A household that likes to show its tableware and books needs somewhere to keep them in view, yet shut away from dust and knocks. The product is a floor-standing display cabinet with doors and two small drawers for cutlery. It stands against a wall in a dining room, often beside a narrow walkway, so an open door must not block the way. It should suit traditional furniture. It is a premium product, though made in batches.

The room is heated, at 15 to 30 °C and 35 to 65% humidity. Old floors slope and walls have skirting boards. Children pull on handles. The cabinet must reach upper floors by the stairs. The see-through parts must be safety glass, toughened to EN 12150 or laminated.

The maker is a furniture workshop with a joinery and a small metal shop. Its boards measure 2440 x 1220 mm at most, and it has no money for moulds or press tools.

| Need | Target or limit |
| --- | --- |
| Yearly volume | 300 |
| Wall length available | 2200 mm |
| Reach from the wall, any door open | 650 mm at most |
| Ceiling height | 2500 mm |
| Heaviest load for four carriers | 120 kg |
| Shelf length, floors not counted | 6 m or more, 350 mm deep |
| Load on each shelf | 25 kg, sagging 2 mm at most |
| Tallest pieces | 350 mm, on two levels |
| Clear width on opening one door | 450 mm or more |
| Push to move a door | 20 N at most |
| Mass of a door | 20 kg at most |
| Drawers | 4 kg each, opening 200 mm or more |
| Floor out of level | 10 mm |
| Skirting board | up to 20 mm thick |
| Forward pull at 2 m height | 400 N without tipping |
| Upward pull on a handle | 200 N, door stays in place |

---

### What the room and the stairs decide

The walkway rules out hinged doors. A 630 mm door on a case 500 mm deep would reach 1130 mm from the wall, against 650 allowed. The doors slide.

The stairs decide the split. The bare carcasses hold about 0.274 m³ of wood, or 186 kg at 680 kg/m³, and 2 kg of fittings. In one piece that is far over 120 kg. I make a base and a taller hutch that stands on it: about 83 and 105 kg with doors, drawers and shelves out.

The cabinet is 2000 mm wide and 2348 mm high to the cornice. Case depth is 500 mm: 62 for the doors, 423.5 for a lipped shelf, 2.5 of play and 12 for the back.

### Three doors in two lanes

Two doors would each be about 930 mm wide. In the hutch, such a door weighs about 21 kg (glass 11.6, frame and bars 7.9, handle 1.3), which is over the limit. Three doors of 630 mm stay under it.

Three lanes would cost another 28.5 mm of depth. Two are enough: the centre door runs in front and both outer doors behind. The doors overlap by 33 mm, and the dividers stand behind the overlaps.

Each door travels 555 mm. Two steel lugs on each outer door reach into the front lane and carry rubber buffers, so the centre door stops before it meets the outer door's handle, wherever that door stands.

### Standing on wheels, guided at the top

Hung doors would put 50 kg on the top rail and need height for hangers. Standing doors pass their weight through the bottom rail towards the feet, so I put the wheels below.

Each stile holds a 25 mm ball-bearing wheel in an aluminium fork. The heaviest door puts 17.4 x 9.81 / 2 = 85 N on a wheel rated at 20 kg. A slotted bolt hole sets the height by 1.5 mm either way. The wheels run in aluminium channels 6 mm deep, glued into the rail so that no screw head lies in their path.

Acetal pins guide the door's top in grooves 20 mm deep. That depth lets a door be lifted 7 mm, swung out at its foot and taken away. In use, a clip on each pin limits the lift to 2.2 mm, so the wheels stay in their channel.

### Slim frames for heavy glass

An oak frame with a 30 x 15 mm section would have little wood at its corner joints to carry a 7.7 kg pane. I weld the frames from 30 x 15 x 2 steel tube. Upper doors have bars that make six lights in front of one pane; lower doors have a sheet-steel panel under a smaller pane.

The 4 mm toughened glass is bought to size. It stands on two setting blocks, with 3 mm of room at each side and 4 at the top, and plastic beads press it onto foam tape. Welded frames vary, and toughened glass cannot be trimmed.

### Wood that stays put

A solid oak top 500 mm deep would move about 5 mm across its grain (0.2% for each 1% of moisture, over 5%). Glued to sides and edgings, it would split. Wide pieces are therefore plywood, and oak is kept for posts, rails, edgings, the plinth and drawer parts.

Sides, floors and dividers are 18 mm thick; tops and shelves are 25. Under 250 N, a 643 mm shelf sags 5WL³/384EI = 0.2 mm, taking E as 7 GPa. Shelves lie on steel pins and can move one 32 mm step up or down.

The hutch's back would be 1473 mm high, too much for a 1220 mm sheet. Two equal panels meet behind a shelf in its middle position, and the same panel closes the base.

### Drawers behind a moving door

The drawers sit at the foot of the hutch's centre bay. With the centre door fully aside, its edge is 240 mm from the middle and the drawer fronts end at 235. Their knobs stay 5 mm behind the rear doors. Bought ball slides open 245 mm and hold the drawers shut.

### Making 300 a year

- The CNC router cuts the plywood, with each panel's housings on one face. Stopped housings have round ends.
- Oak is sawn, routed and bored in jigs. Track and guide grooves run right through.
- Door tubes are cut square, drilled, welded in a jig and powder-coated. Closed tubes are vented.
- Tracks and beads are sawn from profile. Forks come from flat bar; guide pins, handle posts and knobs are turned. Clips are routed from acetal sheet, 6 and 8 mm thick, to one outline.
- Wheels, slides, glass, feet, shelf pins and fasteners are bought. Nothing needs a mould or press tool, though the beads' Z-section may need its own extrusion die. The maker has no money for that either, so before release I must find a stock section or redraw the bead to be milled from PVC strip.

### Order of assembly

1. Join foot rail, bearers and plinth, and fit the feet.
2. Dowel each face frame, then add floor, rear rail, sides, dividers, top and edgings.
3. Fit the drawer case, shelves, backs, tracks and buffers.
4. With the base on its back, fix its plinth.
5. Take out the shelves to carry the two cases. On site, slide the hutch onto the worktop. Four screws go down between its tracks and four up into its rear rail.
6. Level the feet from above with a long key, so that the rails lie true before the doors are set. Fit the brackets, drawers and shelves, then the rear doors with their clips, then the centre doors with theirs. Set each door's height before its clips go on: a pin takes an 8 mm clip where the gap over the door is 9.5 mm or more, and a 6 mm clip elsewhere.
7. Slide the brackets back to the wall and fix them to it. Then bore with a gimlet through each bracket's round hole and drive its third screw.

### Check against the brief

- **Wall length:** met, 2000 mm.
- **Reach:** met, 566 mm over the handles and 586 with a 20 mm skirting board behind.
- **Ceiling:** met, 2386 mm over the brackets, or 2396 when raised 10.
- **Carried load:** met by calculation, 105 kg.
- **Stairs:** not shown. The hutch measures 2000 x 1494 x 525 mm, to be checked against the narrowest turn and headroom, which the buyer has yet to give.
- **Shelves:** met, 6.9 m in total and 423 mm deep. Sag is 0.2 mm, and each of a shelf's four pins is rated at 15 kg.
- **Tall pieces:** met, 419 mm clear on two levels of the hutch.
- **Clear width:** met, 519 mm in the centre and 555 at the sides.
- **Push:** to be tested. I expect 171 N x 0.03 = 5 N.
- **Door mass:** met, 17.4 kg at most (glass 7.7, frame 6.7, handles 2.7, the rest 0.3).
- **Drawers:** met, 245 mm of travel on slides rated at 12 kg.
- **Floor and skirting:** met. The feet extend 13.5 mm with full thread, and the brackets reach back 25.
- **Forward pull:** to be tested with the wall's own fixings. Empty, the cabinet weighs about 320 kg and its centre of mass lies some 190 mm behind the front feet, so it resists 3140 x 0.19 / 2 = 300 N alone. The brackets take the rest, about 43 N each. Their slots hold only by friction, and against a flat wall the cabinet could lean 25 mm before the slot ends stopped it. So a third screw, through a round hole, locks each bracket where it touches the wall.
- **Upward pull:** to be tested. With a door set 1.5 mm low and a 6 mm clip pressed down, the lift would be 4.5 mm at the clip. If only one end rose, its wheel would lift about 5 mm in a 6 mm channel. That leaves less than 1 mm, and the door could drop out with its glass. So 8 mm clips come in the box, for each pin where the gap over the door is 9.5 mm or more. They cut the lift to 4.5 - 2 = 2.5 mm at the clip and about 3 at the wheel. Elsewhere the 6 mm clips allow at most 9.5 - 6 = 3.5 mm, and 4 at the wheel. The clip's strength is unproven.
- **Safety glass:** met, bought to EN 12150.
- **Humidity:** met for the oak if its widest pieces, the drawer fronts, are quarter-sawn. They then move 115 x 0.2% x 5 = 1.2 mm in gaps of 2; flat-sawn, they could move about 2 and bind.
- **Volume:** the processes suit batches for 300 a year.
- **Cost:** not costed.

Some weak spots stay open. The choice of clip rests with the fitter, and must be checked again whenever a door's height is reset; a 9.5 mm gauge has to be added to the box. No door has a catch or a dust seal, and passing doors leave a 5.5 mm gap, or 3.3 at the bolt heads. So dust is not shut out as the brief asks, and the doors need brush seals that let the bolt heads pass. An open drawer stands in the doors' way, and 5 mm beside it is tight; I have still to ask the buyer whether that will do. Only 21 mm stays free between a stopped door and the next handle's neck. Shelves lie loose, and the post buffers are only stuck on. Driver room at the slide screws needs a trial.

design.py (build123d, millimetres) builds the pieces and their assembly, and ends with product, the parts list, where each made piece names the folder of its shop programs. Part 1 of 2:

FILE: design.py
"""Oak display cabinet: a base and a hutch, each with three sliding steel doors; two drawers in the hutch."""

from collections import defaultdict

from build123d import *


# Cases. x = 0 is the middle, y = 0 the face of the frames.
WIDTH, OVERHANG = 2000, 25
DEPTH = 500
BASE_OPENING, HUTCH_OPENING = 648, 1378  # heights between the rails
POST, RAIL_H, ARRIS_R, BREAK_R = 60, 42, 2, 1
EDGING_H, EDGING_R = 32, 5
PLY, THICK_PLY, BACK_PLY, THIN_PLY = 18, 25, 12, 6  # sheets
HOUSED, FIT, PLAY = 6, 0.2, 0.5  # depth of a housing; its play; room at each end of a cut length
POST_REBATE, BACK_REBATE, LEDGE, LIPPING = 10, 14, 15, 10
DIVIDER_X = 300  # behind the overlap of the doors
CASE_X = WIDTH / 2 - OVERHANG  # outer face of a side
INNER_X = CASE_X - PLY  # its inner face
OPEN_X = CASE_X - POST  # edge of the opening
BACK_Y = DEPTH - BACK_PLY
TOP_RAIL_H = RAIL_H + EDGING_H - THICK_PLY  # the edging laps it
FLOOR_Z = RAIL_H - PLY

# Plinth
PLINTH_TOP, FLOOR_GAP = 90, 5
PLINTH_T = 30  # a moulding round the frame of foot rail and bearers
PLINTH_H = PLINTH_TOP - FLOOR_GAP
OVOLO_R, QUIRK_W, QUIRK_H = 10, 14, 3
BADGE, BADGE_T, BADGE_Z = 26, 1, 43
BEARER_W, BEARER_H, BEARER_DOWELS = 60, 70, (25, 55)  # dowels: down from the top
FOOT_RAIL_Y = PLINTH_T - OVERHANG
BEARER_Y = FOOT_RAIL_Y + BEARER_W

# M8 feet in tee nuts. A long 4 mm key sets them from above: through the bottom rail, between the tracks, and through the floor
FRONT_FOOT_XS, FRONT_FOOT_Y, REAR_FOOT_Y = (-880, -220, 220, 880), 26, DEPTH - 80
FOOT_AF, FOOT_T, FOOT_STUD, KEY_AF, KEY_HOLE = 32, 3, 40, 4, 6
TEE_NUT_HOLE = 10

# Dowels and wood screws
DOWEL_D, DOWEL_L, DOWEL_SHORT = 8, 30, 12  # the short end goes into a board's face
DOWEL_LONG = DOWEL_L - DOWEL_SHORT
FRAME_DOWEL_YS, FRAME_DOWEL_Z = (15, 45), RAIL_H / 2
STACK_X, STACK_MID_X = WIDTH / 2 - PLINTH_T - BEARER_W / 2, 260  # the bearers, and the screws along a case's rear
STACK_XS = (-STACK_X, -STACK_MID_X, STACK_MID_X, STACK_X)
STACK_DOWEL_Y, STACK_SCREW_Y = POST / 2, BACK_Y - POST / 2
STACK_SCREW, RAIL_SCREW, BACK_SCREW, PULL_SCREW = (5, 45), (5, 60), (3.5, 30), (3, 12)  # countersunk
BRACKET_SCREW, SLIDE_SCREW, BEAD_SCREW = (4, 20), (4, 12), (3.5, 9.5)  # pan heads
PILOT = {3: 2.1, 3.5: 2.5, 4: 2.8, 5: 3.5}
PILOT_IN_STEEL = 2.8  # for the beads' tapping screws
CLEAR = {3: 3.4, 3.5: 4, 4: 4.5, 5: 5.5}
COUNTERBORE_D, BACK_SCREW_ZS = 14, (100, 370, 640)
BACK_SCREW_XS = [hand * x for hand in (-1, 1) for x in (DIVIDER_X, INNER_X + BACK_REBATE / 2)]

# Shelves, on 5 mm pins in the 32 mm system
SHELF_Y, SHELF_GAP, SHELF_PITCH = POST + 2, 2.5, 444
BASE_SHELF = 310  # behind the doors' middle rails
PIN_D, PIN_HOLE, PIN_PITCH, PIN_YS = 5, 10, 32, (POST + 37, BACK_Y - 37)
PIN_UP = 4.5  # from a pin's axis to its ledge
CENTRE_SHELF = 2 * DIVIDER_X - PLY - 2 * SHELF_GAP
OUTER_SHELF = INNER_X - DIVIDER_X - PLY / 2 - 2 * SHELF_GAP

# Drawers
NEST_Y, NEST_X = 85, 237  # face of the drawer case, and edge of its opening
DRAWER_GAP, DRAWER_LIFT = 2, 6
FRONT_H, FRONT_T = 115, 20
NEST_H = DRAWER_LIFT + 2 * (FRONT_H + DRAWER_GAP)
DRAWER_ZS = (DRAWER_LIFT + FRONT_H / 2, NEST_H - DRAWER_GAP - FRONT_H / 2)
NEST_L = BACK_Y - NEST_Y - FRONT_T
SLIDE_H, SLIDE_L, SLIDE_T, SLIDE_TRAVEL = 27, 350, 10, 245  # ball slides, which hold a drawer shut and stop it at their travel
SLIDE_INNER_H, SLIDE_WALL, SLIDE_BALL, SLIDE_HOLE, SLIDE_CATCH = 19.8, 1, 3.5, 4.3, 9
CASE_RAIL_HOLES, DRAWER_RAIL_HOLES = (37, 165, 325), (35, 175, 315)  # back from a slide's front end
SLIDE_Z = (NEST_H - sum(DRAWER_ZS)) / 2  # from a drawer's middle; so both sides of the drawer case are alike
BOX_X, BOX_L, BOX_H, BOX_T = NEST_X - SLIDE_T, SLIDE_L, 96, 15
TONGUE_T, TONGUE_L, BOTTOM_Z = 7, 5, -40
TONGUE_Y = BOX_L / 2 - BOX_T + TONGUE_T / 2
STOPPED_R = 6  # the cutter's radius in a stopped housing
PLATE_W, PLATE_H, PLATE_T, PLATE_INSET = 100, 50, 2, 7
KNOB_D = 40
KNOB_H, KNOB_RIM_R, KNOB_FLAT = 22, 4, 12  # it stays behind the rear doors' lane
KNOB_TAPPED, WASHER_T = 11, 1
PLATE_HOLES = [(i * (PLATE_W / 2 - PLATE_INSET), k * (PLATE_H / 2 - PLATE_INSET)) for i in (-1, 1) for k in (-1, 1)]

# Doors. A door's x = 0 is its middle, y = 0 its face, z = 0 its lower edge.
DOOR_W, TUBE_W, BAR_W = 630, 30, 20
TUBE_D, TUBE_WALL, BAR_WALL, VENT_D = 15, 2, 1.5, 3
PLUG_HEAD, PLUG_IN = 2, 12  # a ribbed plastic plug closes the top of each stile
GAP_UNDER, GAP_OVER = 3, 9  # without its clips a door still stands in its guide groove; it is lifted, and its foot swung out
DOOR_YS = (4.5, 33)  # faces of the centre door and the outer doors
MID_RAIL_Z, CORNER_Z = 259, 22
PANEL_T, PANEL_LAP = 1.2, 6  # it laps the rear of the frame and is stitch-welded there
STILE_X, LIGHT_X = (DOOR_W - TUBE_W) / 2, DOOR_W / 2 - TUBE_W
LIGHT_W, LIGHT_H = LIGHT_X - BAR_W / 2, (HUTCH_OPENING - GAP_UNDER - GAP_OVER - 2 * TUBE_W - 2 * BAR_W) / 3
CROSS_BAR_ZS = [TUBE_W - BAR_W / 2 + k * (LIGHT_H + BAR_W) for k in (1, 2)]
GLASS_T, TAPE_FREE, TAPE_T = 4, 3, 2  # the beads squeeze the tape by a third
SIDE_ROOM, TOP_ROOM = 3, 4  # round a pane, for glass to EN 12150 (+-2) in a welded frame (+-1)
SETTING_L, SETTING_T = 40, 2  # the two blocks that a pane stands on
BEAD_WALL, BEAD_FOOT, BEAD_SCREW_X, BEAD_SCREW_PITCH = 2, 6, 170, 300
BEAD_D = TAPE_T + GLASS_T + BEAD_WALL
BEAD_SHIFT = 1  # a cross bead lies so far outside its rail's middle
GLASS_REBATE = TUBE_W / 2 + BEAD_SHIFT - BEAD_FOOT  # from the edge of the light to a cross bead
M4, M4_PITCH, M4_CLEAR = 4, 0.7, 4.5  # ISO M4, for the doors' and the knobs' screws
M5, M5_PITCH, M5_CLEAR = 5, 0.8, 5.5  # ISO M5, for the handles' screws
LONG_ROD, SHORT_ROD, SHORT_ROD_Z = 960, 160, 353
ROD_D, ROD_EDGE, BRAZE_GAP = 14, 1, 0.1
ROSE_D, BALL_D, BALL_FLAT = 28, 22, 6
STAND_OFF = 60  # where two doors meet, 25 or more stay free round the rods
ROSE_T, NECK_D, COVE_R, POST_TAPPED = 6, 12, 1.5, 18
ACCESS_D, BEAD_KEY_HOLE = 10.5, 5  # a handle screw's head passes the stile's rear wall, its key the bead
ROSE_PIN_D, ROSE_PIN_L, ROSE_PIN_IN, ROSE_PIN_Z = 3, 6, 3.5, 9  # a spring pin keeps a handle with one post from turning

# Running gear
TRACK_W, TRACK_H, TRACK_WALL = 10, 8, 2
TRACK_IN = TRACK_H - TRACK_WALL  # depth of the channel
WHEEL_D, WHEEL_T, WHEEL_EDGE, HUB_D, HUB_T = 25, 5, 0.5, 8, 5.5  # a ball-bearing door wheel
AXLE_D, AXLE_L, AXLE_HOLE = 4, 10, 3.98  # ISO 2338 m6, pressed in
FORK_W, FORK_T, FORK_SLOT, FORK_ZS = 22, 9.5, 5.6, (-1, 40)  # 2 a side and 1.5 behind stay free for the tube's corners, seam and scatter
NOTCH_W, NOTCH_H = 7, 11  # the stile's narrow walls are cut away beside the wheel
BOLT_SLOT, BOLT_SLOT_R = M4_CLEAR + 3, 2  # the corner bolt clamps its roller up to 1.5 higher or lower
AXLE_Z = WHEEL_D / 2 - GAP_UNDER - TRACK_IN
SLOT_Z = AXLE_Z + WHEEL_D / 2 + 1
RUN_Y = TUBE_WALL + FORK_T / 2  # plane of the wheels
LANES, GUIDE_LANES = [y + RUN_Y for y in DOOR_YS], [y + TUBE_D / 2 for y in DOOR_YS]
GUIDE_X, GUIDE_D, GUIDE_STEM, GUIDE_L, GUIDE_LAND, GUIDE_BORE = 225, 10, 8, 17, 4, 4.2  # a short head on a stem lets the door swing 5 degrees
GUIDE_EDGE = (GUIDE_D - GUIDE_STEM) / 2
GROOVE_W, GROOVE_H = GUIDE_D + PLAY, 20  # in the top rail, deep enough for the door's lift
RIVET_NUT_HOLE, RIVET_NUT_HEAD = 6, 0.8  # an M4 blind rivet nut takes a guide pin's screw
# Where the gap over a door is 9.5 or more, a clip 8 thick from the box takes the place of this one
CLIP_D, CLIP_T, CLIP_BARB = 20, 6, 0.3  # snapped round a guide pin, it leaves the door about 2 of lift in its 6 deep track
CLIP_MOUTH, CLIP_RELIEF, CLIP_BRIDGE = 11, 6, 2.5
HANG_LIFT, HANG_ANGLE = TRACK_IN + 1, 4.5
BUFFER_D, BUFFER_H, BUFFER_Z = 10, 3, 80
OUTER_X = OPEN_X - BUFFER_H - DOOR_W / 2  # middle of a shut outer door
TRAVEL = 555  # of the centre door against an outer one, wherever that stands; it clears the drawers by 5
STOP_W, STOP_T, STOP_L, STOP_Z = 20, 5, 30, 16  # two lugs on an outer door reach into the front lane, each with a rubber buffer
STOP_BUFFER_D, STOP_BUFFER_H, STOP_STUD = 15, 15, 13
STOP_X = TRAVEL + DOOR_W / 2 + STOP_BUFFER_H - OUTER_X
STOP_BUFFER_Y = GUIDE_LANES[0] - DOOR_YS[1]

# Wall brackets. The plugs and screws that suit the wall are left to the fitter
BRACKET_X, BRACKET_W, BRACKET_L, BRACKET_H, BRACKET_T = 900, 40, 75, 38, 3  # near the ends, where a ratchet reaches them under a low ceiling
BRACKET_SCREW_XS, BRACKET_SCREW_Y, BRACKET_REACH = (-10, 10), 35, 25  # slots let them reach back over a skirting board
BRACKET_LOCK_Y = 65  # a third screw, in a round hole, locks a bracket that touches the wall
WALL_HOLE_D, WALL_HOLE_Z = 6.5, 26

LEFT, RIGHT, FRONT, REAR, DOWN, UP = (-1, 0, 0), (1, 0, 0), (0, -1, 0), (0, 1, 0), (0, 0, -1), (0, 0, 1)


class Case:
    """z is its underside; shelves are their upper faces; sill is the door rail under the pane; rod and posts make a handle."""

    def __init__(self, name, z, opening, shelves, sill, rod, posts):
        self.name, self.z, self.opening, self.shelves, self.sill, self.rod, self.posts = name, z, opening, shelves, sill, rod, posts
        self.height = RAIL_H + opening + TOP_RAIL_H
        self.divider_h = self.height - RAIL_H + 2 * HOUSED
        self.door_h = opening - GAP_UNDER - GAP_OVER
        self.glazed_h = self.door_h - sill - 1.5 * TUBE_W
        self.glazed_z = sill + (TUBE_W + self.glazed_h) / 2
        self.pane_z = sill + TUBE_W / 2 - GLASS_REBATE + SETTING_T


HUTCH_SHELVES = [RAIL_H + NEST_H + THICK_PLY + k * SHELF_PITCH for k in range(3)]
BASE = Case("Base", PLINTH_TOP, BASE_OPENING, [BASE_SHELF], MID_RAIL_Z, SHORT_ROD, [SHORT_ROD_Z])
HUTCH = Case("Hutch", BASE.z + BASE.height + THICK_PLY, HUTCH_OPENING, HUTCH_SHELVES, TUBE_W / 2, LONG_ROD, CROSS_BAR_ZS)
BACK_H = (HUTCH.height + HOUSED) / 2 - 2 * PLAY  # the hutch's two panels meet behind a shelf
BACK_ZS = {case: [case.height + HOUSED - k * BACK_H for k in rows] for case, rows in ((BASE, [1]), (HUTCH, [2, 1]))}


def aim(point, way):
    """The place of a hole or screw that enters at point and runs along way; in a wall, its y points up."""
    return Plane(point, RIGHT if way[2] else Vector(way).cross(Vector(UP)), -Vector(way)).location


def block(x, y, z, mode=Mode.ADD):
    """A box between two values on each axis."""
    with Locations((min(x), min(y), min(z))):
        Box(*(max(v) - min(v) for v in (x, y, z)), align=Align.MIN, mode=mode)


def groove(x, y, z):
    block(x, y, z, Mode.SUBTRACT)


def holes(points, way, d, depth, sink=0):
    with Locations(*[aim(p, way) for p in points]):
        if sink:
            CounterSinkHole(d / 2, sink / 2, depth, 90)
        else:
            Hole(d / 2, depth)


def screw_holes(points, way, screw, depth):
    """Countersunk clearance holes for a wood screw."""
    holes(points, way, CLEAR[screw[0]], depth, sink=2 * screw[0])


def pilot_holes(points, way, screw, through):
    """Pilot holes for a wood screw that has come through another piece."""
    holes(points, way, PILOT[screw[0]], screw[1] - through + 1)


def about(middle, size):
    return middle - size / 2, middle + size / 2


def pin_rows(case):
    """(y, z) of the shelf pin holes: each shelf can go one step up or down."""
    return [(y, z - THICK_PLY - PIN_UP + k * PIN_PITCH) for y in PIN_YS for z in case.shelves for k in (-1, 0, 1)]


def plan(length, width, mitres):
    """Outline of a moulding whose outer face lies on y = 0; mitres: 1 for each end that has one."""
    return (-length / 2, 0), (length / 2, 0), (length / 2 - mitres[1] * width, width), (mitres[0] * width - length / 2, width)


# Plinth

def make_plinth(length, mitres):
    with BuildPart() as plinth:
        with BuildSketch(Plane.YZ) as section:
            Rectangle(PLINTH_T, PLINTH_H - QUIRK_H, align=Align.MIN)
            fillet(section.vertices().group_by(Axis.X)[0].sort_by(Axis.Y)[-1], OVOLO_R)
            with Locations((QUIRK_W, 0)):
                Rectangle(PLINTH_T - QUIRK_W, PLINTH_H, align=Align.MIN)
        extrude(amount=length / 2, both=True)
        with BuildSketch():
            Polygon(*plan(length, PLINTH_T, mitres), align=None)
        extrude(amount=PLINTH_H, mode=Mode.INTERSECT)
    return plinth.part


def make_foot_rail():
    with BuildPart() as rail:
        block(about(0, WIDTH - 2 * PLINTH_T), (FOOT_RAIL_Y, BEARER_Y), (-BEARER_H, 0))
        holes([(x, BEARER_Y, -z) for x in STACK_XS for z in BEARER_DOWELS], FRONT, DOWEL_D, DOWEL_SHORT + 1)
        holes([(x, STACK_DOWEL_Y, 0) for x in (-STACK_MID_X, STACK_MID_X)], DOWN, DOWEL_D, DOWEL_SHORT + 1)
        holes([(x, FRONT_FOOT_Y, -BEARER_H) for x in FRONT_FOOT_XS], UP, TEE_NUT_HOLE, BEARER_H)
    return rail.part


def make_bearer():
    with BuildPart() as bearer:
        block(about(0, BEARER_W), (BEARER_Y, DEPTH), (-BEARER_H, 0))
        holes([(0, BEARER_Y, -z) for z in BEARER_DOWELS], REAR, DOWEL_D, DOWEL_LONG + 1)
        holes([(0, REAR_FOOT_Y, -BEARER_H)], UP, TEE_NUT_HOLE, BEARER_H)
        holes([(0, STACK_SCREW_Y, -BEARER_H)], UP, COUNTERBORE_D, BEARER_H - THICK_PLY)
        screw_holes([(0, STACK_SCREW_Y, -THICK_PLY)], UP, STACK_SCREW, THICK_PLY)
    return bearer.part


def make_badge():
    with BuildPart() as badge:
        with BuildSketch():
            RectangleRounded(BADGE, BADGE, BREAK_R)
        extrude(amount=BADGE_T)
    return badge.part


# Cases

def make_post(case):
    with BuildPart() as post:
        block((0, POST), (0, POST), about(0, case.height))
        fillet(post.edges().filter_by(Axis.Z).group_by(Axis.Y)[0], ARRIS_R)
        groove((POST - PLY, POST), (POST - POST_REBATE, POST), about(0, case.height))
        for end in (-1, 1):
            holes([(0, y, end * (case.height / 2 - FRAME_DOWEL_Z)) for y in FRAME_DOWEL_YS], RIGHT, DOWEL_D, DOWEL_SHORT + 1)
            holes([(STACK_X - OPEN_X, STACK_DOWEL_Y, end * case.height / 2)], (0, 0, -end), DOWEL_D, DOWEL_LONG + 1)
    return post.part


def make_rail(bottom):
    """A rail of the face frame, grooves up. The bottom rail has a ledge for the floor."""
    height, length = RAIL_H if bottom else TOP_RAIL_H, (-OPEN_X, OPEN_X)
    with BuildPart() as rail:
        block(length, (0, POST), (0, height))
        fillet(rail.edges().filter_by(Axis.X).group_by(Axis.Y)[0].sort_by(Axis.Z)[-1], ARRIS_R)
        for end in (-1, 1):
            holes([(end * OPEN_X, y, FRAME_DOWEL_Z) for y in FRAME_DOWEL_YS], (-end, 0, 0), DOWEL_D, DOWEL_LONG + 1)
        if bottom:  # the holes between the tracks pass the feet's key in the base, and screws in the hutch
            block(length, (POST, POST + LEDGE), (0, FLOOR_Z))
            for y in LANES:
                groove(length, about(y, TRACK_W + FIT), (height - TRACK_H, height))
            screw_holes([(x, FRONT_FOOT_Y, height) for x in FRONT_FOOT_XS], DOWN, RAIL_SCREW, height)
            holes([(x, STACK_DOWEL_Y, 0) for x in (-STACK_MID_X, STACK_MID_X)], UP, DOWEL_D, DOWEL_LONG + 1)
        else:
            for y in GUIDE_LANES:
                groove(length, about(y, GROOVE_W), (height - GROOVE_H, height))
    return rail.part


def make_rear_rail():
    with BuildPart() as rail:
        block((-INNER_X, INNER_X), about(0, POST), (0, FLOOR_Z))
        holes([(x, 0, 0) for x in STACK_XS], UP, PILOT[STACK_SCREW[0]], FLOOR_Z)
    return rail.part


def make_side(case, hand):
    """hand is 1 for the right side and -1 for the left; the inner face lies on x = 0."""
    depth, height = (POST - POST_REBATE, DEPTH), (0, case.height + HOUSED)
    with BuildPart() as side:
        block((0, hand * PLY), depth, height)
        groove((0, hand * HOUSED), depth, (FLOOR_Z, RAIL_H + FIT))
        groove((0, hand * BACK_REBATE), (BACK_Y, DEPTH), height)
        holes([(0, y, z) for y, z in pin_rows(case)], (hand, 0, 0), PIN_D, PIN_HOLE)
        pilot_holes([(hand * BACK_REBATE / 2, BACK_Y, low + z) for low in BACK_ZS[case] for z in BACK_SCREW_ZS], FRONT, BACK_SCREW, BACK_PLY)
    return side.part


def make_floor(case):
    with BuildPart() as floor:
        block(about(0, 2 * (INNER_X + HOUSED)), (POST, BACK_Y), (-PLY, 0))
        for hand in (-1, 1):
            groove(about(hand * DIVIDER_X, PLY + FIT), (POST, BACK_Y), (-HOUSED, 0))
        if case is BASE:
            holes([(x, REAR_FOOT_Y, 0) for x in STACK_XS], DOWN, KEY_HOLE, PLY)
        else:  # stopped housings for the drawer case
            with BuildSketch():
                with Locations(*[(hand * (NEST_X + PLY / 2), BACK_Y - NEST_L / 2) for hand in (-1, 1)]):
                    RectangleRounded(PLY + FIT, NEST_L + 2 * STOPPED_R, STOPPED_R)
            extrude(amount=-HOUSED, mode=Mode.SUBTRACT)
    return floor.part


def make_divider(case):
    foot = RAIL_H - HOUSED
    with BuildPart() as divider:
        block(about(0, PLY), (POST + LIPPING, BACK_Y), (foot, foot + case.divider_h))
        holes([(PLY / 2, y, z) for y, z in pin_rows(case)], LEFT, PIN_D, PLY)
        pilot_holes([(0, BACK_Y, low + z) for low in BACK_ZS[case] for z in BACK_SCREW_ZS], FRONT, BACK_SCREW, BACK_PLY)
    return divider.part


def make_top(case):  # the plywood core of the worktop or the cornice
    with BuildPart() as top:
        block((-CASE_X, CASE_X), (0, DEPTH), (0, THICK_PLY))
        groove((-CASE_X, CASE_X), (BACK_Y, DEPTH), (0, HOUSED))
        for hand in (-1, 1):
            groove((hand * INNER_X, hand * CASE_X), (0, DEPTH), (0, HOUSED))
            groove(about(hand * DIVIDER_X, PLY + FIT), (0, DEPTH), (0, HOUSED))
        holes([(x, STACK_DOWEL_Y, 0) for x in (-STACK_X, STACK_X)], UP, DOWEL_D, DOWEL_SHORT + 1)
        if case is BASE:
            screw_holes([(x, STACK_SCREW_Y, 0) for x in STACK_XS], UP, STACK_SCREW, THICK_PLY)
            holes([(x, FRONT_FOOT_Y, 0) for x in FRONT_FOOT_XS], UP, PILOT[RAIL_SCREW[0]], THICK_PLY)
        else:
            spots = [(hand * BRACKET_X + x, DEPTH - BRACKET_SCREW_Y, THICK_PLY) for hand in (-1, 1) for x in BRACKET_SCREW_XS]
            spots += [(hand * BRACKET_X, DEPTH - BRACKET_LOCK_Y, THICK_PLY) for hand in (-1, 1)]  # these two are bored on site
            pilot_holes(spots, DOWN, BRACKET_SCREW, BRACKET_T)
    return top.part

def make_edging(length, mitres):
    with BuildPart() as edging:
        with BuildSketch(Plane.YZ) as section:
            Rectangle(OVERHANG, EDGING_H, align=(Align.MIN, Align.CENTER))
            fillet(section.vertices().group_by(Axis.X)[0], EDGING_R)
        extrude(amount=length / 2, both=True)
        with BuildSketch():
            Polygon(*plan(length, OVERHANG, mitres), align=None)
        extrude(amount=EDGING_H, both=True, mode=Mode.INTERSECT)
    return edging.part


def make_back():
    with BuildPart() as back:
        block(about(0, 2 * (INNER_X + BACK_REBATE - PLAY)), (0, BACK_PLY), (0, BACK_H))
        screw_holes([(x, BACK_PLY, z) for x in BACK_SCREW_XS for z in BACK_SCREW_ZS], FRONT, BACK_SCREW, BACK_PLY)
    return back.part


def make_strip(x, y, z):
    """A sawn length of plain section: lipping, stile or setting block."""
    with BuildPart() as strip:
        Box(x, y, z)
    return strip.part


def make_shelf(length):
    with BuildPart() as shelf:
        block(about(0, length), (SHELF_Y + LIPPING, BACK_Y - SHELF_GAP), (-THICK_PLY, 0))
    return shelf.part

def make_track():
    with BuildPart() as track:
        block((-OPEN_X + PLAY, OPEN_X - PLAY), about(0, TRACK_W), (-TRACK_H, 0))
        groove((-OPEN_X, OPEN_X), about(0, TRACK_W - 2 * TRACK_WALL), (-TRACK_IN, 0))
    return track.part


def bracket_slots():
    with BuildSketch() as slots:
        with Locations(*[(x, -BRACKET_SCREW_Y - BRACKET_REACH / 2) for x in BRACKET_SCREW_XS]):
            SlotCenterToCenter(BRACKET_REACH, CLEAR[BRACKET_SCREW[0]], rotation=90)
    return slots.sketch


def make_bracket():
    with BuildPart() as bracket:
        with BuildSketch(Plane.YZ) as section:
            Rectangle(BRACKET_L, BRACKET_H, align=(Align.MAX, Align.MIN))
            with Locations((-BRACKET_T, BRACKET_T)):
                Rectangle(BRACKET_L, BRACKET_H, align=(Align.MAX, Align.MIN), mode=Mode.SUBTRACT)
            fillet(section.vertices().sort_by_distance((0, 0))[0], 2 * BRACKET_T)
            fillet(section.vertices().sort_by_distance((-BRACKET_T, BRACKET_T))[0], BRACKET_T)
        extrude(amount=BRACKET_W / 2, both=True)
        extrude(bracket_slots(), amount=BRACKET_T, mode=Mode.SUBTRACT)
        holes([(0, 0, WALL_HOLE_Z)], FRONT, WALL_HOLE_D, BRACKET_T)
        holes([(0, -BRACKET_LOCK_Y, BRACKET_T)], DOWN, CLEAR[BRACKET_SCREW[0]], BRACKET_T)
    return bracket.part


# Drawers

def make_nest_side():  # z = 0 is its middle
    with BuildPart() as side:
        block((0, PLY), (0, NEST_L), about(0, NEST_H + 2 * HOUSED))
        pilot_holes([(0, y, z + SLIDE_Z - NEST_H / 2) for y in CASE_RAIL_HOLES for z in DRAWER_ZS], RIGHT, SLIDE_SCREW, SLIDE_WALL)
    return side.part


def make_nest_top():
    with BuildPart() as top:
        block(about(0, CENTRE_SHELF), (NEST_Y + LIPPING, BACK_Y), (0, THICK_PLY))
        for hand in (-1, 1):
            groove(about(hand * (NEST_X + PLY / 2), PLY + FIT), (NEST_Y, BACK_Y), (0, HOUSED))
    return top.part


def make_drawer_front():
    with BuildPart() as front:
        block(about(0, 2 * (NEST_X - DRAWER_GAP)), (0, FRONT_T), about(0, FRONT_H))
        holes([(0, 0, 0)], REAR, M4_CLEAR, FRONT_T)
        pilot_holes([(x, 0, z) for x, z in PLATE_HOLES], REAR, PULL_SCREW, PLATE_T)
    return front.part


def make_drawer_side():
    with BuildPart() as side:
        block((0, BOX_T), about(0, BOX_L), about(0, BOX_H))
        groove((0, TONGUE_L), about(0, BOX_L), (BOTTOM_Z, BOTTOM_Z + THIN_PLY + FIT))
        for end in (-1, 1):
            groove((0, TONGUE_L), about(end * TONGUE_Y, TONGUE_T + FIT), about(0, BOX_H))
        holes([(BOX_T, y - BOX_L / 2, SLIDE_Z) for y in DRAWER_RAIL_HOLES], LEFT, PILOT[SLIDE_SCREW[0]], SLIDE_SCREW[1] - SLIDE_WALL + PLAY)
    return side.part


def make_drawer_end():  # front and back are alike; the hole takes the knob's screw
    shoulder = BOX_X - BOX_T
    with BuildPart() as end:
        block((-shoulder, shoulder), (0, BOX_T), about(0, BOX_H))
        block(about(0, 2 * (shoulder + TONGUE_L)), (0, TONGUE_T), about(0, BOX_H))
        groove((-BOX_X, BOX_X), (0, TONGUE_L), (BOTTOM_Z, BOTTOM_Z + THIN_PLY + FIT))
        holes([(0, 0, 0)], REAR, M4_CLEAR, BOX_T)
    return end.part


def make_drawer_bottom():
    with BuildPart() as bottom:
        inset = BOX_T - TONGUE_L + PLAY
        block(about(0, 2 * (BOX_X - inset)), about(0, BOX_L - 2 * inset), (0, THIN_PLY))
    return bottom.part


def make_pull_plate():
    with BuildPart() as plate:
        with BuildSketch():
            RectangleRounded(PLATE_W, PLATE_H, BREAK_R)
            Circle(M4_CLEAR / 2, mode=Mode.SUBTRACT)
        extrude(amount=PLATE_T)
        screw_holes([(x, y, PLATE_T) for x, y in PLATE_HOLES], DOWN, PULL_SCREW, PLATE_T)
    return plate.part


def knob_profile():
    under, rim = KNOB_H - 3 * KNOB_RIM_R, KNOB_H - KNOB_RIM_R
    with BuildSketch() as profile:
        with BuildLine():
            Polyline((KNOB_FLAT / 2, KNOB_H), (0, KNOB_H), (0, 0), (NECK_D / 2, 0), (NECK_D / 2, under), (KNOB_D / 2, under), (KNOB_D / 2, rim))
            TangentArc((KNOB_FLAT / 2, KNOB_H), (KNOB_D / 2, rim), tangent=(1, 0))
        make_face()
        fillet(profile.vertices().group_by(Axis.X)[-1], KNOB_RIM_R)
        fillet(profile.vertices().sort_by_distance((NECK_D / 2, under))[0], KNOB_RIM_R)
    return profile.sketch


def make_knob():
    with BuildPart() as knob:
        with BuildSketch(Plane.XZ):
            add(knob_profile())
        revolve(axis=Axis.Z)
        holes([(0, 0, 0)], UP, M4, KNOB_TAPPED)
    return knob.part


# Doors

def tube(plane, width, wall, length):
    """Welded steel tube from the plane along its normal, seam to the rear. Its bore is drawn without seam and radii"""
    with BuildPart() as stock:
        with BuildSketch(plane):
            RectangleRounded(width, TUBE_D, wall)
            Rectangle(width - 2 * wall, TUBE_D - 2 * wall, mode=Mode.SUBTRACT)
        extrude(amount=length)
    return stock.part


UPRIGHT = Plane.XY.shift_origin((0, TUBE_D / 2, 0))


def bead_screws(case):
    """Places of the screws in an upright bead, from the middle of the glazing."""
    count = 5 if case is HUTCH else 2
    return [(k - (count - 1) / 2) * BEAD_SCREW_PITCH for k in range(count)]


def make_stile(case, handle):
    with BuildPart() as stile:
        add(tube(UPRIGHT, TUBE_W, TUBE_WALL, case.door_h - PLUG_HEAD))
        groove(about(0, TUBE_W), about(RUN_Y, NOTCH_W), (0, NOTCH_H))
        with BuildSketch(Plane.XZ):
            with Locations((0, CORNER_Z)):
                RectangleRounded(M4_CLEAR, BOLT_SLOT, BOLT_SLOT_R)
        extrude(amount=-TUBE_WALL, mode=Mode.SUBTRACT)
        holes([(0, 0, case.door_h - CORNER_Z)], REAR, M4, TUBE_WALL)  # the upper corner bolt matches the lower, and bears no load
        holes([(0, TUBE_D, case.glazed_z + z) for z in bead_screws(case)], FRONT, PILOT_IN_STEEL, TUBE_WALL)
        if handle:  # a screw's head bears inside the front wall
            holes([(0, 0, z) for z in case.posts], REAR, M5_CLEAR, TUBE_WALL)
            holes([(0, TUBE_D, z) for z in case.posts], FRONT, ACCESS_D, TUBE_WALL)
            if case is BASE:
                holes([(0, 0, SHORT_ROD_Z + ROSE_PIN_Z)], REAR, ROSE_PIN_D + FIT, TUBE_WALL)
    return stile.part


def make_door_rail(top):  # under a lower door's panel, the holes for the bead's screws stay open as vents
    with BuildPart() as rail:
        add(tube(Plane((-LIGHT_X, TUBE_D / 2, 0), UP, RIGHT), TUBE_W, TUBE_WALL, 2 * LIGHT_X))
        holes([(x, TUBE_D, BEAD_SHIFT if top else -BEAD_SHIFT) for x in (-BEAD_SCREW_X, BEAD_SCREW_X)], FRONT, PILOT_IN_STEEL, TUBE_WALL)
        if top:
            holes([(x, TUBE_D / 2, TUBE_W / 2) for x in (-GUIDE_X, GUIDE_X)], DOWN, RIVET_NUT_HOLE, TUBE_WALL)
    return rail.part


def make_door_stop():  # x = 0 is the buffer's seat, y = 0 the door's face
    with BuildPart() as stop:
        block((0, STOP_T), (-STOP_L, 0), about(0, STOP_W))
        holes([(0, STOP_BUFFER_Y, 0)], RIGHT, M4, STOP_T)
    return stop.part


def make_bar(length):
    with BuildPart() as bar:
        add(tube(UPRIGHT, BAR_W, BAR_WALL, length))
        holes([(0, TUBE_D, length / 2)], FRONT, VENT_D, BAR_WALL)  # vent for welding
    return bar.part


def make_door_panel():
    with BuildPart() as panel:
        with BuildSketch():
            Rectangle(2 * (LIGHT_X + PANEL_LAP), MID_RAIL_Z - 1.5 * TUBE_W + 2 * PANEL_LAP)
        extrude(amount=PANEL_T)
    return panel.part


def pane_size(case):
    return 2 * (STILE_X - BEAD_FOOT - SIDE_ROOM), case.glazed_h + 2 * GLASS_REBATE - SETTING_T - TOP_ROOM


def make_pane(case):
    with BuildPart() as pane:
        with BuildSketch(Plane.XZ):
            Rectangle(*pane_size(case), align=(Align.CENTER, Align.MIN))
        extrude(amount=-GLASS_T)
    return pane.part


def make_tape(case):  # four lengths off a roll, drawn as one frame at its free thickness
    with BuildPart() as tape:
        with BuildSketch(Plane.XZ):
            Rectangle(*pane_size(case), align=(Align.CENTER, Align.MIN))
            with Locations((0, case.glazed_z - case.pane_z)):
                Rectangle(2 * LIGHT_X, case.glazed_h, mode=Mode.SUBTRACT)
        extrude(amount=-TAPE_FREE)
    return tape.part


def bead_section():
    """Z-section: x = 0 on the line of screws, the lip toward +x."""
    web, lip = BEAD_FOOT - BEAD_WALL, BEAD_D - BEAD_WALL
    return [(-BEAD_FOOT, 0), (BEAD_FOOT, 0), (BEAD_FOOT, lip), (TUBE_W / 2, lip), (TUBE_W / 2, BEAD_D), (web, BEAD_D),
            (web, BEAD_WALL), (-BEAD_FOOT, BEAD_WALL)]


def make_bead(case=None):  # an upright bead for a case's doors, or else a cross bead
    length, screws = 2 * (LIGHT_X - PLAY), (-BEAD_SCREW_X, BEAD_SCREW_X)
    if case:
        length, screws = case.glazed_h + 2 * (GLASS_REBATE + 2 * BEAD_FOOT), bead_screws(case)
    with BuildPart() as bead:
        with BuildSketch():
            Polygon(*bead_section(), align=None)
        extrude(amount=length / 2, both=True)
        holes([(0, 0, z) for z in screws], REAR, CLEAR[BEAD_SCREW[0]] - FIT, BEAD_D)
        if case:  # either end may be uppermost
            holes([(0, 0, end * (case.posts[0] - case.glazed_z)) for end in (-1, 1)], REAR, BEAD_KEY_HOLE, BEAD_D)
    return bead.part


def make_fork():
    with BuildPart() as fork:
        block(about(0, FORK_W), about(0, FORK_T), FORK_ZS)
        holes([(0, -FORK_T / 2, AXLE_Z)], REAR, AXLE_HOLE, FORK_T)
        holes([(0, -FORK_T / 2, CORNER_Z)], REAR, M4, FORK_T)
        groove(about(0, FORK_W), about(0, FORK_SLOT), (FORK_ZS[0], SLOT_Z))
    return fork.part


def make_guide_pin():  # it stands on z = 0, its head toward -z
    bore, stem, head, land = GUIDE_BORE / 2, GUIDE_STEM / 2, GUIDE_D / 2, GUIDE_EDGE - GUIDE_L
    return turned((bore, 0), (stem, 0), (stem, land + GUIDE_LAND + GUIDE_EDGE), (head, land + GUIDE_LAND), (head, land),
                  (stem, -GUIDE_L), (bore, -GUIDE_L))


def clip_outline():
    """A disc with a mouth toward -x; the relief behind the seat leaves a bridge that springs."""
    throat, rim = GUIDE_STEM / 2 - CLIP_BARB, CLIP_D / 2
    with BuildSketch() as outline:
        Circle(rim)
        Circle((GUIDE_STEM + FIT) / 2, mode=Mode.SUBTRACT)
        SlotOverall(2 * (rim - CLIP_BRIDGE), CLIP_RELIEF, mode=Mode.SUBTRACT)
        Polygon((0, throat), (-throat, throat), (-rim, CLIP_MOUTH / 2), (-rim, -CLIP_MOUTH / 2), (-throat, -throat), (0, -throat),
                align=None, mode=Mode.SUBTRACT)
    return outline.sketch


def make_clip():
    with BuildPart() as clip:
        extrude(clip_outline(), amount=CLIP_T)
    return clip.part


def handle_post_profile():
    crown = STAND_OFF + (BALL_D**2 - BALL_FLAT**2) ** 0.5 / 2
    with BuildSketch() as profile:
        Rectangle(ROSE_D / 2, ROSE_T, align=Align.MIN)
        Rectangle(NECK_D / 2, STAND_OFF, align=Align.MIN)
        with Locations((0, STAND_OFF)):
            Circle(BALL_D / 2)
        Rectangle(ROSE_D / 2, crown, align=Align.MIN, mode=Mode.INTERSECT)
        fillet([v for v in profile.vertices() if abs(v.X - NECK_D / 2) < 0.01], COVE_R)
        fillet(profile.vertices().sort_by_distance((ROSE_D / 2, ROSE_T))[0], COVE_R)
    return profile.sketch


def make_handle_post():
    with BuildPart() as post:
        with BuildSketch(Plane.XZ):
            add(handle_post_profile())
        revolve(axis=Axis.Z)
        holes([(0, 0, 0)], UP, M5, POST_TAPPED)
        holes([(0, ROSE_PIN_Z, 0)], UP, ROSE_PIN_D, ROSE_PIN_IN)
        holes([(0, -BALL_D / 2, STAND_OFF)], REAR, ROD_D + BRAZE_GAP, BALL_D)
    return post.part


def make_rod(case):
    with BuildPart() as rod:
        Cylinder(ROD_D / 2, case.rod)
        chamfer(rod.edges().filter_by(GeomType.CIRCLE), ROD_EDGE)
    return rod.part


# Bought parts

def turned(*outline):
    with BuildPart() as part:
        with BuildSketch(Plane.XZ):
            Polygon(*outline, align=None)
        revolve(axis=Axis.Z)
    return part.part


def make_wood_screw(d, length):
    with BuildPart() as screw:
        add(turned((0, 0), (0, -length), (d / 2, 1.2 * d - length), (d / 2, -d / 2), (d, 0)))
        groove(about(0, d), about(0, d / 5), (-d / 3, 0))
        groove(about(0, d / 5), about(0, d), (-d / 3, 0))
    return screw.part


def make_pan_screw(d, length, head_d, head_h):
    with BuildPart() as screw:
        add(turned((0, -length), (d / 2, 0.8 * d - length), (d / 2, 0), (head_d / 2, 0), (head_d / 2, head_h / 2), (head_d / 3, head_h), (0, head_h)))
        groove(about(0, d), about(0, d / 5), (head_h / 3, head_h))
        groove(about(0, d / 5), about(0, d), (head_h / 3, head_h))
    return screw.part


def make_button_screw(d, length):  # ISO 7380
    head, crown, socket = 0.95 * d, 0.55 * d, {M4: 2.5, M5: 3}[d]
    with BuildPart() as screw:
        with BuildSketch(Plane.XZ):
            with BuildLine():
                Polyline((0.4 * d, crown), (0, crown), (0, -length), (d / 2, -length), (d / 2, 0), (head, 0), (head, 0.3))
                RadiusArc((head, 0.3), (0.4 * d, crown), -d)
            make_face()
        revolve(axis=Axis.Z)
        with BuildSketch(Plane.XY.offset(crown)):
            RegularPolygon(socket / 2, 6, major_radius=False)
        extrude(amount=-d / 3, mode=Mode.SUBTRACT)
    return screw.part


def make_rivet_nut():  # drawn without its knurl, and before its neck is folded behind the wall
    return turned((2, -10), (2.95, -10), (2.95, 0), (4.5, 0), (4.5, RIVET_NUT_HEAD), (2.35, RIVET_NUT_HEAD), (2.35, -5.5), (2, -5.5))


def make_tube_plug():  # its soft ribs are drawn as a plain sleeve that fills the bore
    with BuildPart() as plug:
        with BuildSketch():
            RectangleRounded(TUBE_W, TUBE_D, TUBE_WALL)
        extrude(amount=PLUG_HEAD)
        with BuildSketch():
            RectangleRounded(TUBE_W - 2 * TUBE_WALL, TUBE_D - 2 * TUBE_WALL, TUBE_WALL)
            offset(amount=-1.5, mode=Mode.SUBTRACT)
        extrude(amount=-PLUG_IN)
    return plug.part


def make_ring(d, bore, length):  # a wheel's inner ring; or an ISO 8752 spring pin without its slit
    with BuildPart() as ring:
        Cylinder(d / 2, length)
        Hole(bore / 2)
    return ring.part


def make_wheel():  # tyre and outer ring
    with BuildPart() as wheel:
        Cylinder(WHEEL_D / 2, WHEEL_T)
        chamfer(wheel.edges().filter_by(GeomType.CIRCLE), WHEEL_EDGE)
        Hole(HUB_D / 2 + 0.05)
    return wheel.part


def make_slide_rail(case_rail):
    """The case's rail lies on z = 0, the drawer's on z = SLIDE_T; both run from x = 0 toward -x."""
    height, length, (web, lip), spots = ((SLIDE_H, SLIDE_L, (0, 9.2), CASE_RAIL_HOLES) if case_rail else
                                         (SLIDE_INNER_H, SLIDE_L - 3, (SLIDE_T, 3.2), DRAWER_RAIL_HOLES))
    inward = 1 if case_rail else -1
    races = [Pos(0, side * (SLIDE_H + SLIDE_INNER_H - 2 * SLIDE_WALL) / 4, 5.8) * Rot(0, -90, 0) for side in (-1, 1)]
    with BuildPart() as rail:
        block((-length, 0), about(0, height), (web, lip))
        groove((-length, 0), about(0, height - 2 * SLIDE_WALL), (web + inward * SLIDE_WALL, lip))
        with Locations(*races):
            if case_rail:  # the rows of balls, drawn as bars
                Cylinder(SLIDE_BALL / 2, SLIDE_L - SLIDE_TRAVEL - 10, align=(Align.CENTER, Align.CENTER, Align.MIN))
            else:
                Cylinder(SLIDE_BALL / 2 + 0.05, length, align=(Align.CENTER, Align.CENTER, Align.MIN), mode=Mode.SUBTRACT)
        if case_rail:  # the out-stop: a tab, and a catch that is pressed to part the rails. The catch is a block, and the detent is left out
            block((-SLIDE_WALL, 0), about(0, SLIDE_CATCH), (web, 6.5))
        else:
            block(about(-SLIDE_WALL - SLIDE_TRAVEL - SLIDE_CATCH / 2, SLIDE_CATCH), about(0, SLIDE_CATCH), (web, lip))
        holes([(-x, 0, web) for x in spots], (0, 0, inward), SLIDE_HOLE, SLIDE_WALL)
    return rail.part


def make_washer():  # ISO 7093 M4
    return turned((2.15, 0), (6, 0), (6, WASHER_T), (2.15, WASHER_T))


def make_pin(d, length, edge, align=Align.CENTER):  # a wooden dowel, or an ISO 2338 axle
    with BuildPart() as pin:
        Cylinder(d / 2, length, align=(Align.CENTER, Align.CENTER, align))
        chamfer(pin.edges().filter_by(GeomType.CIRCLE), edge)
    return pin.part


def make_shelf_pin():  # its upright leg stands between the side and the shelf, which keeps it in
    with BuildPart() as pin:
        Cylinder(PIN_D / 2, PIN_HOLE - 2, align=(Align.CENTER, Align.CENTER, Align.MAX))
        block((-5, 5), (PIN_UP - 9, PIN_UP + 8), (0, 1.8))
        block((-5, 5), (PIN_UP - 2, PIN_UP), (0, 12))
    return pin.part

def make_tee_nut():  # its prongs are left out, and its 9.8 barrel fills the hole
    return turned((4, -9.5), (5, -9.5), (5, 0), (11, 0), (11, 1.5), (4, 1.5))


def make_foot():
    with BuildPart() as foot:
        with BuildSketch():
            RegularPolygon(FOOT_AF / 2, 6, major_radius=False)
        extrude(amount=FOOT_T)
        Cylinder(4, FOOT_T + FOOT_STUD, align=(Align.CENTER, Align.CENTER, Align.MIN))
        with BuildSketch(Plane.XY.offset(FOOT_T + FOOT_STUD)):
            RegularPolygon(KEY_AF / 2, 6, major_radius=False)
        extrude(amount=-KEY_AF, mode=Mode.SUBTRACT)
    return foot.part


def make_buffer():
    return turned((0, 0), (0, -BUFFER_H), (4.2, -BUFFER_H), (BUFFER_D / 2, 0))


def make_stop_buffer():  # the rubber; it is bonded to the stud's plate
    r = STOP_BUFFER_D / 2
    return turned((0, -STOP_BUFFER_H), (6.3, -STOP_BUFFER_H), (r, 0), (r - 1, 0), (r - 1, -1.5), (0, -1.5))


def make_stop_stud():
    r = STOP_BUFFER_D / 2
    return turned((0, -1.5), (r - 1, -1.5), (r - 1, 0), (M4 / 2, 0), (M4 / 2, STOP_STUD), (0, STOP_STUD))


# Putting it together: each fit() places one copy, and notes its step and its joins.
places, joins, bodies, joints, stops, couples = defaultdict(list), [], {"cabinet": []}, [], [], []
TURNED, UPSIDE_DOWN = Rot(0, 0, 180), Rot(0, 180, 0)


def back(way):
    return tuple(-v for v in way)


def join(copy, **held):
    joins.extend([copy, other, how] for how, others in held.items() for other in others)

def fit(steps, name, place, way=None, travel=60, **held):
    """way is where the copy comes from; held is what it is joined to, such as glue=[...]."""
    places[name].append(place)
    copy = f"{name}-{len(places[name])}"
    steps.append({"put": [copy], "from": way, "travel": travel} if way else {"put": [copy]})
    join(copy, **held)
    return copy


def drive(steps, name, at, point, way, **held):
    """Fits a screw, dowel or pin at a point in the frame at, going in along way."""
    return fit(steps, name, at * aim(point, way), back(way), 50, **held)


def fit_unit(steps, names, place, way):
    """Fits the pieces of one bought unit in one step."""
    steps.append({"put": [fit([], name, place) for name in names], "from": way, "travel": 60})
    return steps[-1]["put"]


def dowel(steps, at, point, way, into, source=None):
    """Glues a dowel into a piece; its long end points along way from the joint."""
    return fit(steps, "Dowel", at * aim(point, way) * Pos(0, 0, DOWEL_SHORT - DOWEL_L / 2), source or back(way), glue=[into])


def mount(steps, name, built, way=None, travel=60, path=None):
    """Builds a group aside, then puts it in."""
    steps += [{"group": name, "steps": built}, {"put": ["@" + name], **({"path": path} if path else {"from": way, "travel": travel})}]


def copies(steps):
    return [c for step in steps for c in (copies(step["steps"]) if "steps" in step else step["put"]) if c[0] != "@"]


def lipped(steps, name, place, lipping, lipping_place, way, travel):
    built = []
    panel = fit(built, name, place)
    fit(built, lipping, lipping_place, FRONT, glue=[panel])
    mount(steps, "lipped " + panel, built, way, travel)
    return panel


def build_plinth(steps):
    at, middle = Pos(0, 0, PLINTH_TOP), (DEPTH - OVERHANG) / 2
    rail, bearers = fit(steps, "Foot rail", at), []
    for x, front_x in zip(STACK_XS, FRONT_FOOT_XS):
        dowels = [dowel(steps, at, (x, BEARER_Y, -z), REAR, rail, REAR) for z in BEARER_DOWELS]
        bearers.append(fit(steps, "Bearer", at * Pos(x, 0, 0), REAR, glue=[rail, *dowels]))
        for spot, wood in (((front_x, FRONT_FOOT_Y), rail), ((x, REAR_FOOT_Y), bearers[-1])):
            drive(steps, "Tee nut", at, (*spot, -BEARER_H), UP, press=[wood])
            fit(steps, "Levelling foot", Pos(*spot, 0), DOWN)
    front = fit(steps, "Plinth front", Pos(0, -OVERHANG, FLOOR_GAP), FRONT, glue=[rail])
    for name, hand, bearer in (("Plinth left", -1, bearers[0]), ("Plinth right", 1, bearers[-1])):
        fit(steps, name, Pos(hand * WIDTH / 2, middle, FLOOR_GAP) * Rot(0, 0, hand * 90), (hand, 0, 0), glue=[front, bearer])
    fit(steps, "Badge", aim((0, -OVERHANG, BADGE_Z), REAR), FRONT, glue=[front])
    return rail


def build_carcass(steps, case):
    at, name = Pos(0, 0, case.z), case.name
    # Until the posts are on, the rails lie in a cramp that is left out
    case.rails = [fit(steps, "Bottom rail", at), fit(steps, "Top rail", at * Pos(0, 0, case.height) * UPSIDE_DOWN, UP)]
    case.uprights = []
    for hand in (-1, 1):
        dowels = [dowel(steps, at, (hand * OPEN_X, y, z), (-hand, 0, 0), rail)
                  for rail, z in zip(case.rails, (FRAME_DOWEL_Z, case.height - FRAME_DOWEL_Z)) for y in FRAME_DOWEL_YS]
        place = at * Pos(hand * OPEN_X, 0, case.height / 2) * Rot(0, 90 - 90 * hand, 0)
        case.uprights.append(fit(steps, f"{name} post", place, (hand, 0, 0), glue=dowels + case.rails))
    case.floor = fit(steps, f"{name} floor", at * Pos(0, 0, RAIL_H), REAR, glue=case.rails[:1])
    case.rear_rail = fit(steps, "Rear rail", at * Pos(0, STACK_SCREW_Y, 0), DOWN, glue=[case.floor])
    case.sides = [fit(steps, f"{name} side {word}", at * Pos(hand * INNER_X, 0, 0), (hand, 0, 0), glue=[post, case.floor])
                  for word, hand, post in zip(("left", "right"), (-1, 1), case.uprights)]
    case.dividers = [lipped(steps, f"{name} divider", at * Pos(x, 0, 0), f"{name} divider lipping",
                            at * Pos(x, POST + LIPPING / 2, (RAIL_H + case.height) / 2), REAR, DEPTH) for x in (-DIVIDER_X, DIVIDER_X)]
    join(case.floor, glue=case.dividers)
    dowels = [dowel(steps, at, (x, STACK_DOWEL_Y, case.height), DOWN, post) for x, post in zip((-STACK_X, STACK_X), case.uprights)]
    case.top = fit(steps, f"{name} top", at * Pos(0, 0, case.height), UP, glue=dowels + case.sides + case.dividers + case.rails[1:])
    rim = at * Pos(0, 0, case.height + THICK_PLY - EDGING_H / 2)
    front = fit(steps, "Front edging", rim * Pos(0, -OVERHANG, 0), FRONT, glue=[case.top])
    for hand in (-1, 1):
        place = rim * Pos(hand * WIDTH / 2, (DEPTH - OVERHANG) / 2, 0) * Rot(0, 0, hand * 90) * Rot(0, 90 - 90 * hand, 0)
        fit(steps, "Side edging", place, (hand, 0, 0), glue=[case.top, front])


def build_nest(steps):
    at, built = Pos(0, 0, HUTCH.z + RAIL_H), []
    top = fit(built, "Drawer case top", at * Pos(0, 0, NEST_H))
    fit(built, "Centre lipping", at * Pos(0, NEST_Y + LIPPING / 2, NEST_H + THICK_PLY / 2), FRONT, glue=[top])
    for hand in (-1, 1):
        place = at * Pos(hand * NEST_X, NEST_Y + FRONT_T, NEST_H / 2) * Rot(0, 90 - 90 * hand, 0)
        side = fit(built, "Drawer case side", place, DOWN, glue=[top, HUTCH.floor])
        fit(built, "Drawer case stile", at * Pos(hand * (NEST_X + CENTRE_SHELF / 2) / 2, NEST_Y + FRONT_T / 2, NEST_H / 2), FRONT, glue=[side])
    mount(steps, "drawer case", built, REAR, DEPTH)


def fit_out(steps, case):
    """Shelves, backs, tracks and buffers. A shelf pin slips into its hole, and its shelf keeps it there."""
    at, face = Pos(0, 0, case.z), DIVIDER_X + PLY / 2
    for kind, *ends in (("Outer", -INNER_X, -face), ("Centre", PLY - face, face - PLY), ("Outer", face, INNER_X)):
        for z in case.shelves[1:] if case is HUTCH and kind == "Centre" else case.shelves:
            pins = [drive(steps, "Shelf pin", at, (x, y, z - THICK_PLY - PIN_UP), way) for x, way in zip(ends, (LEFT, RIGHT)) for y in PIN_YS]
            place = at * Pos(sum(ends) / 2, 0, z)
            join(lipped(steps, f"{kind} shelf", place, f"{kind} lipping", place * Pos(0, SHELF_Y + LIPPING / 2, -THICK_PLY / 2), REAR, DEPTH), rests=pins)
    for low in BACK_ZS[case]:
        edges = [case.floor, case.rear_rail] * (low == BACK_ZS[case][0]) + [case.top] * (low == BACK_ZS[case][-1])
        fit(steps, "Back", at * Pos(0, BACK_Y, low), REAR, glue=case.sides + edges)
        for x in BACK_SCREW_XS:
            for z in BACK_SCREW_ZS:
                drive(steps, "Back screw", at, (x, DEPTH, low + z), FRONT)
    # The tracks are bedded in elastic glue, so that nothing lies in the wheels' way
    case.tracks = [fit(steps, "Track", at * Pos(0, y, RAIL_H), UP, glue=case.rails[:1]) for y in LANES]
    case.buffers = [fit(steps, "Buffer", at * aim((hand * OPEN_X, GUIDE_LANES[1], RAIL_H + z), (-hand, 0, 0)), (-hand, 0, 0), glue=[post])
                    for hand, post in zip((-1, 1), case.uprights) for z in (BUFFER_Z, case.opening - BUFFER_Z)]


def build_base(steps):
    """The base lies on its back while its plinth is dowelled, glued and screwed on."""
    at, built, foot_rail = Pos(0, 0, BASE.z), [], build_plinth(steps)
    dowels = [dowel(steps, at, (x, STACK_DOWEL_Y, 0), UP, foot_rail, UP) for x in (-STACK_MID_X, STACK_MID_X)]
    build_carcass(built, BASE)
    fit_out(built, BASE)
    mount(steps, BASE.name, built, UP)
    join(BASE.rails[0], glue=[foot_rail, *dowels])
    for x in STACK_XS:
        drive(steps, "Stack screw", at, (x, STACK_SCREW_Y, -THICK_PLY), UP)


def build_hutch(steps):
    """The hutch slides into place on the worktop, and is screwed to it along its front and its rear."""
    at, built = Pos(0, 0, HUTCH.z), []
    build_carcass(built, HUTCH)
    build_nest(built)
    fit_out(built, HUTCH)
    mount(steps, HUTCH.name, built, FRONT, DEPTH + 100)
    for x, front_x in zip(STACK_XS, FRONT_FOOT_XS):
        drive(steps, "Rail screw", at, (front_x, FRONT_FOOT_Y, RAIL_H), DOWN)
        steps[-1] = {"put": steps[-1]["put"], "path": [[0, 0, 80], [0, -100, 0]]}
        drive(steps, "Stack screw", at, (x, STACK_SCREW_Y, -THICK_PLY), UP)
        steps[-1] = {"put": steps[-1]["put"], "path": [[0, 0, -120], [-x / 10, 0, 0], [0, -DEPTH, 0]]}  # through the base's opening


def screw_rail(steps, slide, spots, seat, way, parted):
    """Screws on one rail of a slide, while the other is pulled off it."""
    for x in spots:
        fit(steps, "Slide screw", slide * aim((-x, 0, seat), way), tuple(slide.z_axis.direction * -way[2]))
        steps[-1]["aside"] = {copy: [0, -DEPTH, 0] for copy in parted}
